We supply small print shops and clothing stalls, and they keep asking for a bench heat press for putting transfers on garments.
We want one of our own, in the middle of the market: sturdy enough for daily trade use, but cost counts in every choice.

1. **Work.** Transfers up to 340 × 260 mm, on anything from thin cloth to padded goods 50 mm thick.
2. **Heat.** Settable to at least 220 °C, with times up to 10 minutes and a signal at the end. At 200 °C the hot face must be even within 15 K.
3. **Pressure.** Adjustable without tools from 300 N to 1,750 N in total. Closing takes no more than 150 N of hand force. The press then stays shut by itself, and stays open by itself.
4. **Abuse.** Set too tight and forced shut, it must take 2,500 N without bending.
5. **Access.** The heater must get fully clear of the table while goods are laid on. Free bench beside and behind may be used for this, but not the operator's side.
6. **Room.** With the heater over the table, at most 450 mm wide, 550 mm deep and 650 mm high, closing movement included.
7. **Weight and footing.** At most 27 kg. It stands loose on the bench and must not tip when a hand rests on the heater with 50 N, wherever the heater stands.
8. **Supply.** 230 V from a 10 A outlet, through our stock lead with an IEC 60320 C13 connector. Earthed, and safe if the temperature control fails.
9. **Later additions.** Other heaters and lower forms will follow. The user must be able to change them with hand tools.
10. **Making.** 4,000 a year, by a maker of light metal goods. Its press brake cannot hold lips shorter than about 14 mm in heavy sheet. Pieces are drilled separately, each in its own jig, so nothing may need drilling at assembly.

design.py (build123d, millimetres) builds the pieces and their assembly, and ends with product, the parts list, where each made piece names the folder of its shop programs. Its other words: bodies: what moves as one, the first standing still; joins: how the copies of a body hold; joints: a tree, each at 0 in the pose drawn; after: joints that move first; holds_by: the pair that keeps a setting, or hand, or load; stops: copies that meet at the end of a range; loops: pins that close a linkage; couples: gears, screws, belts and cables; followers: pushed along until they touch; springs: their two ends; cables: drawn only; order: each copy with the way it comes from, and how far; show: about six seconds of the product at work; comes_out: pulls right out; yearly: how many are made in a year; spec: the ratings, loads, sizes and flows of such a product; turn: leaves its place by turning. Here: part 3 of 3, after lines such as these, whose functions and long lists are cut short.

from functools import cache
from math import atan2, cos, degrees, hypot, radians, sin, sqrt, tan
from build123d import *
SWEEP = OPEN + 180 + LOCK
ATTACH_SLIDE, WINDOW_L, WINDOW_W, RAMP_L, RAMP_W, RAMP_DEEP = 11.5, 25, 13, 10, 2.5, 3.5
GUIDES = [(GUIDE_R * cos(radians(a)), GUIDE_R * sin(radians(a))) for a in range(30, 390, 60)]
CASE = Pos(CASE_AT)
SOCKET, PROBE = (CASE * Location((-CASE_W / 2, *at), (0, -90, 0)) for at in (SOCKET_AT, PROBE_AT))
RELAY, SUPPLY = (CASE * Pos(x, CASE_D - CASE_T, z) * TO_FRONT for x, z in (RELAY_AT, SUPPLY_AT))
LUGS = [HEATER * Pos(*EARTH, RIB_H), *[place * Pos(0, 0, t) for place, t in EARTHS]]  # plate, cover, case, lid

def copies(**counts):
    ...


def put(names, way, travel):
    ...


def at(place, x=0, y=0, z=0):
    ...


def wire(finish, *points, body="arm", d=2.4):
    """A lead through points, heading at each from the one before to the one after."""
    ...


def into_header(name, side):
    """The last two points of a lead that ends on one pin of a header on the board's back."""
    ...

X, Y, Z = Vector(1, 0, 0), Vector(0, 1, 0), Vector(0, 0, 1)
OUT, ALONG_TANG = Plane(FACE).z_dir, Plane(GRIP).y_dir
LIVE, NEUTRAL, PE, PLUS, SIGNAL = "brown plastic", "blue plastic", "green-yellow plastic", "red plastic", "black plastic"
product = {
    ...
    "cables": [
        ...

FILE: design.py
        wire(PE, at(LUGS[2], 0, 8, 0.8), at(CASE, 4, 78, 8), at(CASE, -30, 40, 8), at(SOCKET, -4, 0, -16)),
        wire(PE, at(LUGS[2], 0, 8, 0.8), at(CASE, 0, 60, 9), at(CASE, -24, 18, 14), at(LUGS[3], 0, 8, 0.8)),
        # The 5 V side's minus is earthed, so that mains on the sensor's wires trips the supply
        wire(PE, at(SUPPLY, -12, 7, 20), at(CASE, -28, 86, 95), at(CASE, -26, 80, 30), at(LUGS[2], 0, 8, 0.8), d=1.8),

        *[lead for s, colour in ((-1, PLUS), (1, SIGNAL)) for lead in (
            wire(colour, at(SUPPLY, -12, 7 * s, 20), at(CASE, -18, 82, 95 + 4 * s), *into_header("supply", s), d=1.8),
            wire(colour, at(RELAY, 12 * s, 16, 24), at(CASE, 8 * s - 3, 76, 72), *into_header("relay", s), d=1.4),
            wire(SIGNAL, at(PROBE, s - 1, -2.5, -11), at(CASE, -30, 52, 16 + s), *into_header("sensor", s), d=1.4))],
    ],
    "order": [
        put("Base-1", Z, 20), put(copies(Foot=4), -Z, 20), put(copies(Foot_screw=4, Riser_stud=4, Free_stud=2), -Z, 30),
        {"group": "column", "steps": [
            put("Column foot-1", Z, 10), put("Post-1", Z, 75),
            {"group": "lift", "steps": [put("Nut plug-1", Z, 10), put("Height screw-1", Z, 140), put("Stop pin-1", -X, 25)]},
            put("@lift", Z, 130), put("Plug screw-1", -X, 15), put("Plug screw-2", X, 15)]},
        put("Spine-1", -Z, 15), put("@column", Z, 20), put(copies(Column_washer=4), Z, 10), put(copies(Column_bolt=4), Z, 30),
        {"group": "table", "steps": [put("Table-1", Z, 10), put(copies(Table_stud=4), Z, 15), put(copies(Riser=2), -Z, 15), put(copies(Table_nut=4), -Z, 10)]},
        put("@table", Z, 25), put(copies(Riser_nut=4), Z, 12),
        put("Thrust bearing-1, Thrust race-1", Z, 40), put("Arm-1", Z, 220), put("Cap-1", Z, 35), put(copies(Cap_screw=4), Z, 15), put("Thrust washer-1", Z, 30),
        {"group": "handwheel", "steps": [put("Hub-1", Z, 10), put("Handwheel-1", Z, 20)]},
        put("@handwheel", Z, 25), put("Hub pin-1", -X, 25), put("Lock knob-1", Y, 25),
        {"group": "toggle", "steps": [
            # The lever stays in the nest: its grip is pinned first, and the fork is pushed over its bush and greased disc springs
            put("Lever-1", X, 10), put("Grip-1", ALONG_TANG, 80), put("Grip pin-1", X, 25),
            put("Fork bush-1", X, 10), put("Friction washer-1", -X, 5), put("Friction washer-2", X, 5), put("Toggle body-1", Y, 30), put("Fork rivet-1", X, 25),
            put("Plunger-1", -Z, 95), put(copies(Link_bush=2), X, 10), put("Link-1", -X, 15), put("Link-2", X, 15), put(copies(Link_rivet=2), X, 25),
            put("Spider-1", -Z, 40), put("Stop sleeve-1", -Z, 35), put("Spider washer-1", -Z, 25), put("Spider nut-1", -Z, 25), put("Spider clip-1", -X, 12),
            put(copies(Spring=6), -Z, 10), put("Disc-1", -Z, 10),
            *[{"put": [f"Guide screw-{k + 1}"], "path": [[0, 0, 42], [100 if x > 0 else -100, 0, 0]]} for k, (x, _) in enumerate(GUIDES)], put(copies(Disc_screw=6), -Z, 15)]},
        put("@toggle", -Y, 20), put(copies(Toggle_washer=4), -Y, 10), put(copies(Toggle_bolt=4), -Y, 25),
        {"group": "heater", "steps": [
            put("Heating tube-1", Z, 10), put("Heating plate-1", -Z, 30), put("Thermal cut-out-1, Sensor-1, Earth lug-1", Z, 10), put("Earth washer-1", Z, 10), put("Earth screw-1", Z, 10),
            put(copies(Corner_spacer=4, Middle_spacer=6), Z, 10), put("Blanket-1", Z, 20),
            {"group": "cover", "steps": [
                put("Cover-1", Z, 10), put("Earth stud-1", Z, 10), put("Earth lug-2", -Z, 10), put("Earth washer-2", -Z, 10), put("Earth nut-1", -Z, 10),
                put(copies(Handle=2), Z, 10), put(copies(Handle_screw=4), Z, 55), put(copies(Handle_nut=4), -Z, 10), put("Cord grip-1", Y, 10)]},
            put("@cover", Z, 30), put(copies(Cover_screw=4), Z, 15), put("Seat plate-1", Z, 10), put(copies(Seat_screw=4), Z, 15), put(copies(Attachment_screw=2), Z, 25)]},
        {"put": ["@heater"], "path": [[0, -ATTACH_SLIDE, 0], [0, 0, -20]]},

        {"group": "controller", "steps": [
            put("Case-1", Z, 10), put("Earth stud-2", -Z, 15), put("Earth lug-3", Z, 15), put("Earth washer-3", Z, 15), put("Earth nut-2", Z, 15), put(copies(Case_nut=2), Z, 130),
            put("Relay-1, Power supply-1", -Y, 15), put("Heat sink-1", Y, 10), put(copies(Relay_screw=2), -Y, 10),
            put(copies(Module_screw=2), Y, 10), put(copies(Module_nut=2), -Y, 10), put("Mains inlet-1", Y, 30),
            put("Rocker switch-1", X, 20), {"put": ["Breaker-1", "Reset button-1"], "path": [[-24, 0, 0], [0, -70, 0]]}, put("Breaker nut-1", X, 10), put("Sensor socket-1", -X, 15), {"put": ["Sensor nut-1"], "path": [[14, 0, 0], [0, -75, 0]]},
            put("Heater socket-1", -X, 25), {"put": ["Socket nut-1"], "path": [[16, 0, 0], [0, -75, 0]]},
            {"group": "front", "steps": [
                put("Case lid-1", Z, 10), put(copies(Standoff=4) + ["Earth stud-3"], OUT, 10), put("Earth lug-4", -OUT, 10), put("Earth washer-4", -OUT, 10), put("Earth nut-3", -OUT, 10),
                {"group": "board", "steps": [put("Control board-1", OUT, 10), put(copies(Display=2, Lamp=3, Key=4), OUT, 10)]},
                put("@board", -OUT, 15), put(copies(Board_screw=4), -OUT, 10), put("Overlay-1", OUT, 10)]},
            put("@front", OUT, 30), put("Lid screw-1, Lid screw-4", -Y, 10), put("Lid screw-2, Lid screw-5", OUT, 10), put("Lid screw-3, Lid screw-6", Z, 10)]},
        put("Bracket-1", X, 20), put(copies(Bracket_screw=2), X, 15), put("@controller", Z, 30), put(copies(Case_screw=2), -Z, 12),
        put("Heater plug-1, Sensor plug-1", -X, 10), put("Foam pad-1", -Y, 300), put("Silicone pad-1", -Y, 300),
    ],
    "show": [{"move": {"lock": 180}, "seconds": 0.3}, {"move": {"column.turn": 75}, "seconds": 1}, {"move": {"column.turn": 0}, "seconds": 1}, {"move": {"lock": 0}, "seconds": 0.3},
             {"move": {"lever": SWEEP}, "seconds": 1.4}, {"light": True, "seconds": 1}, {"move": {"lever": 0}, "seconds": 1.2}],
    "spec": {"volts": 230, "watts": 1250, "hot": {"Heating tube-1": 250}, "grams": 24000,
             "work": [{"drive": "lever", "by": "arm", "out": "plunger", "travel": 42, "newtons": 2000}],
             # A hand's full force on the lever, with the head wound down for firm pressure
             "loads": [{"joint": "lever", "newtons": 150}, {"on": "Table-1", "newtons": 3000, "way": [0, 0, -1]}, {"on": "Plunger-1", "newtons": 3000, "way": [0, 0, 1]}]},
}
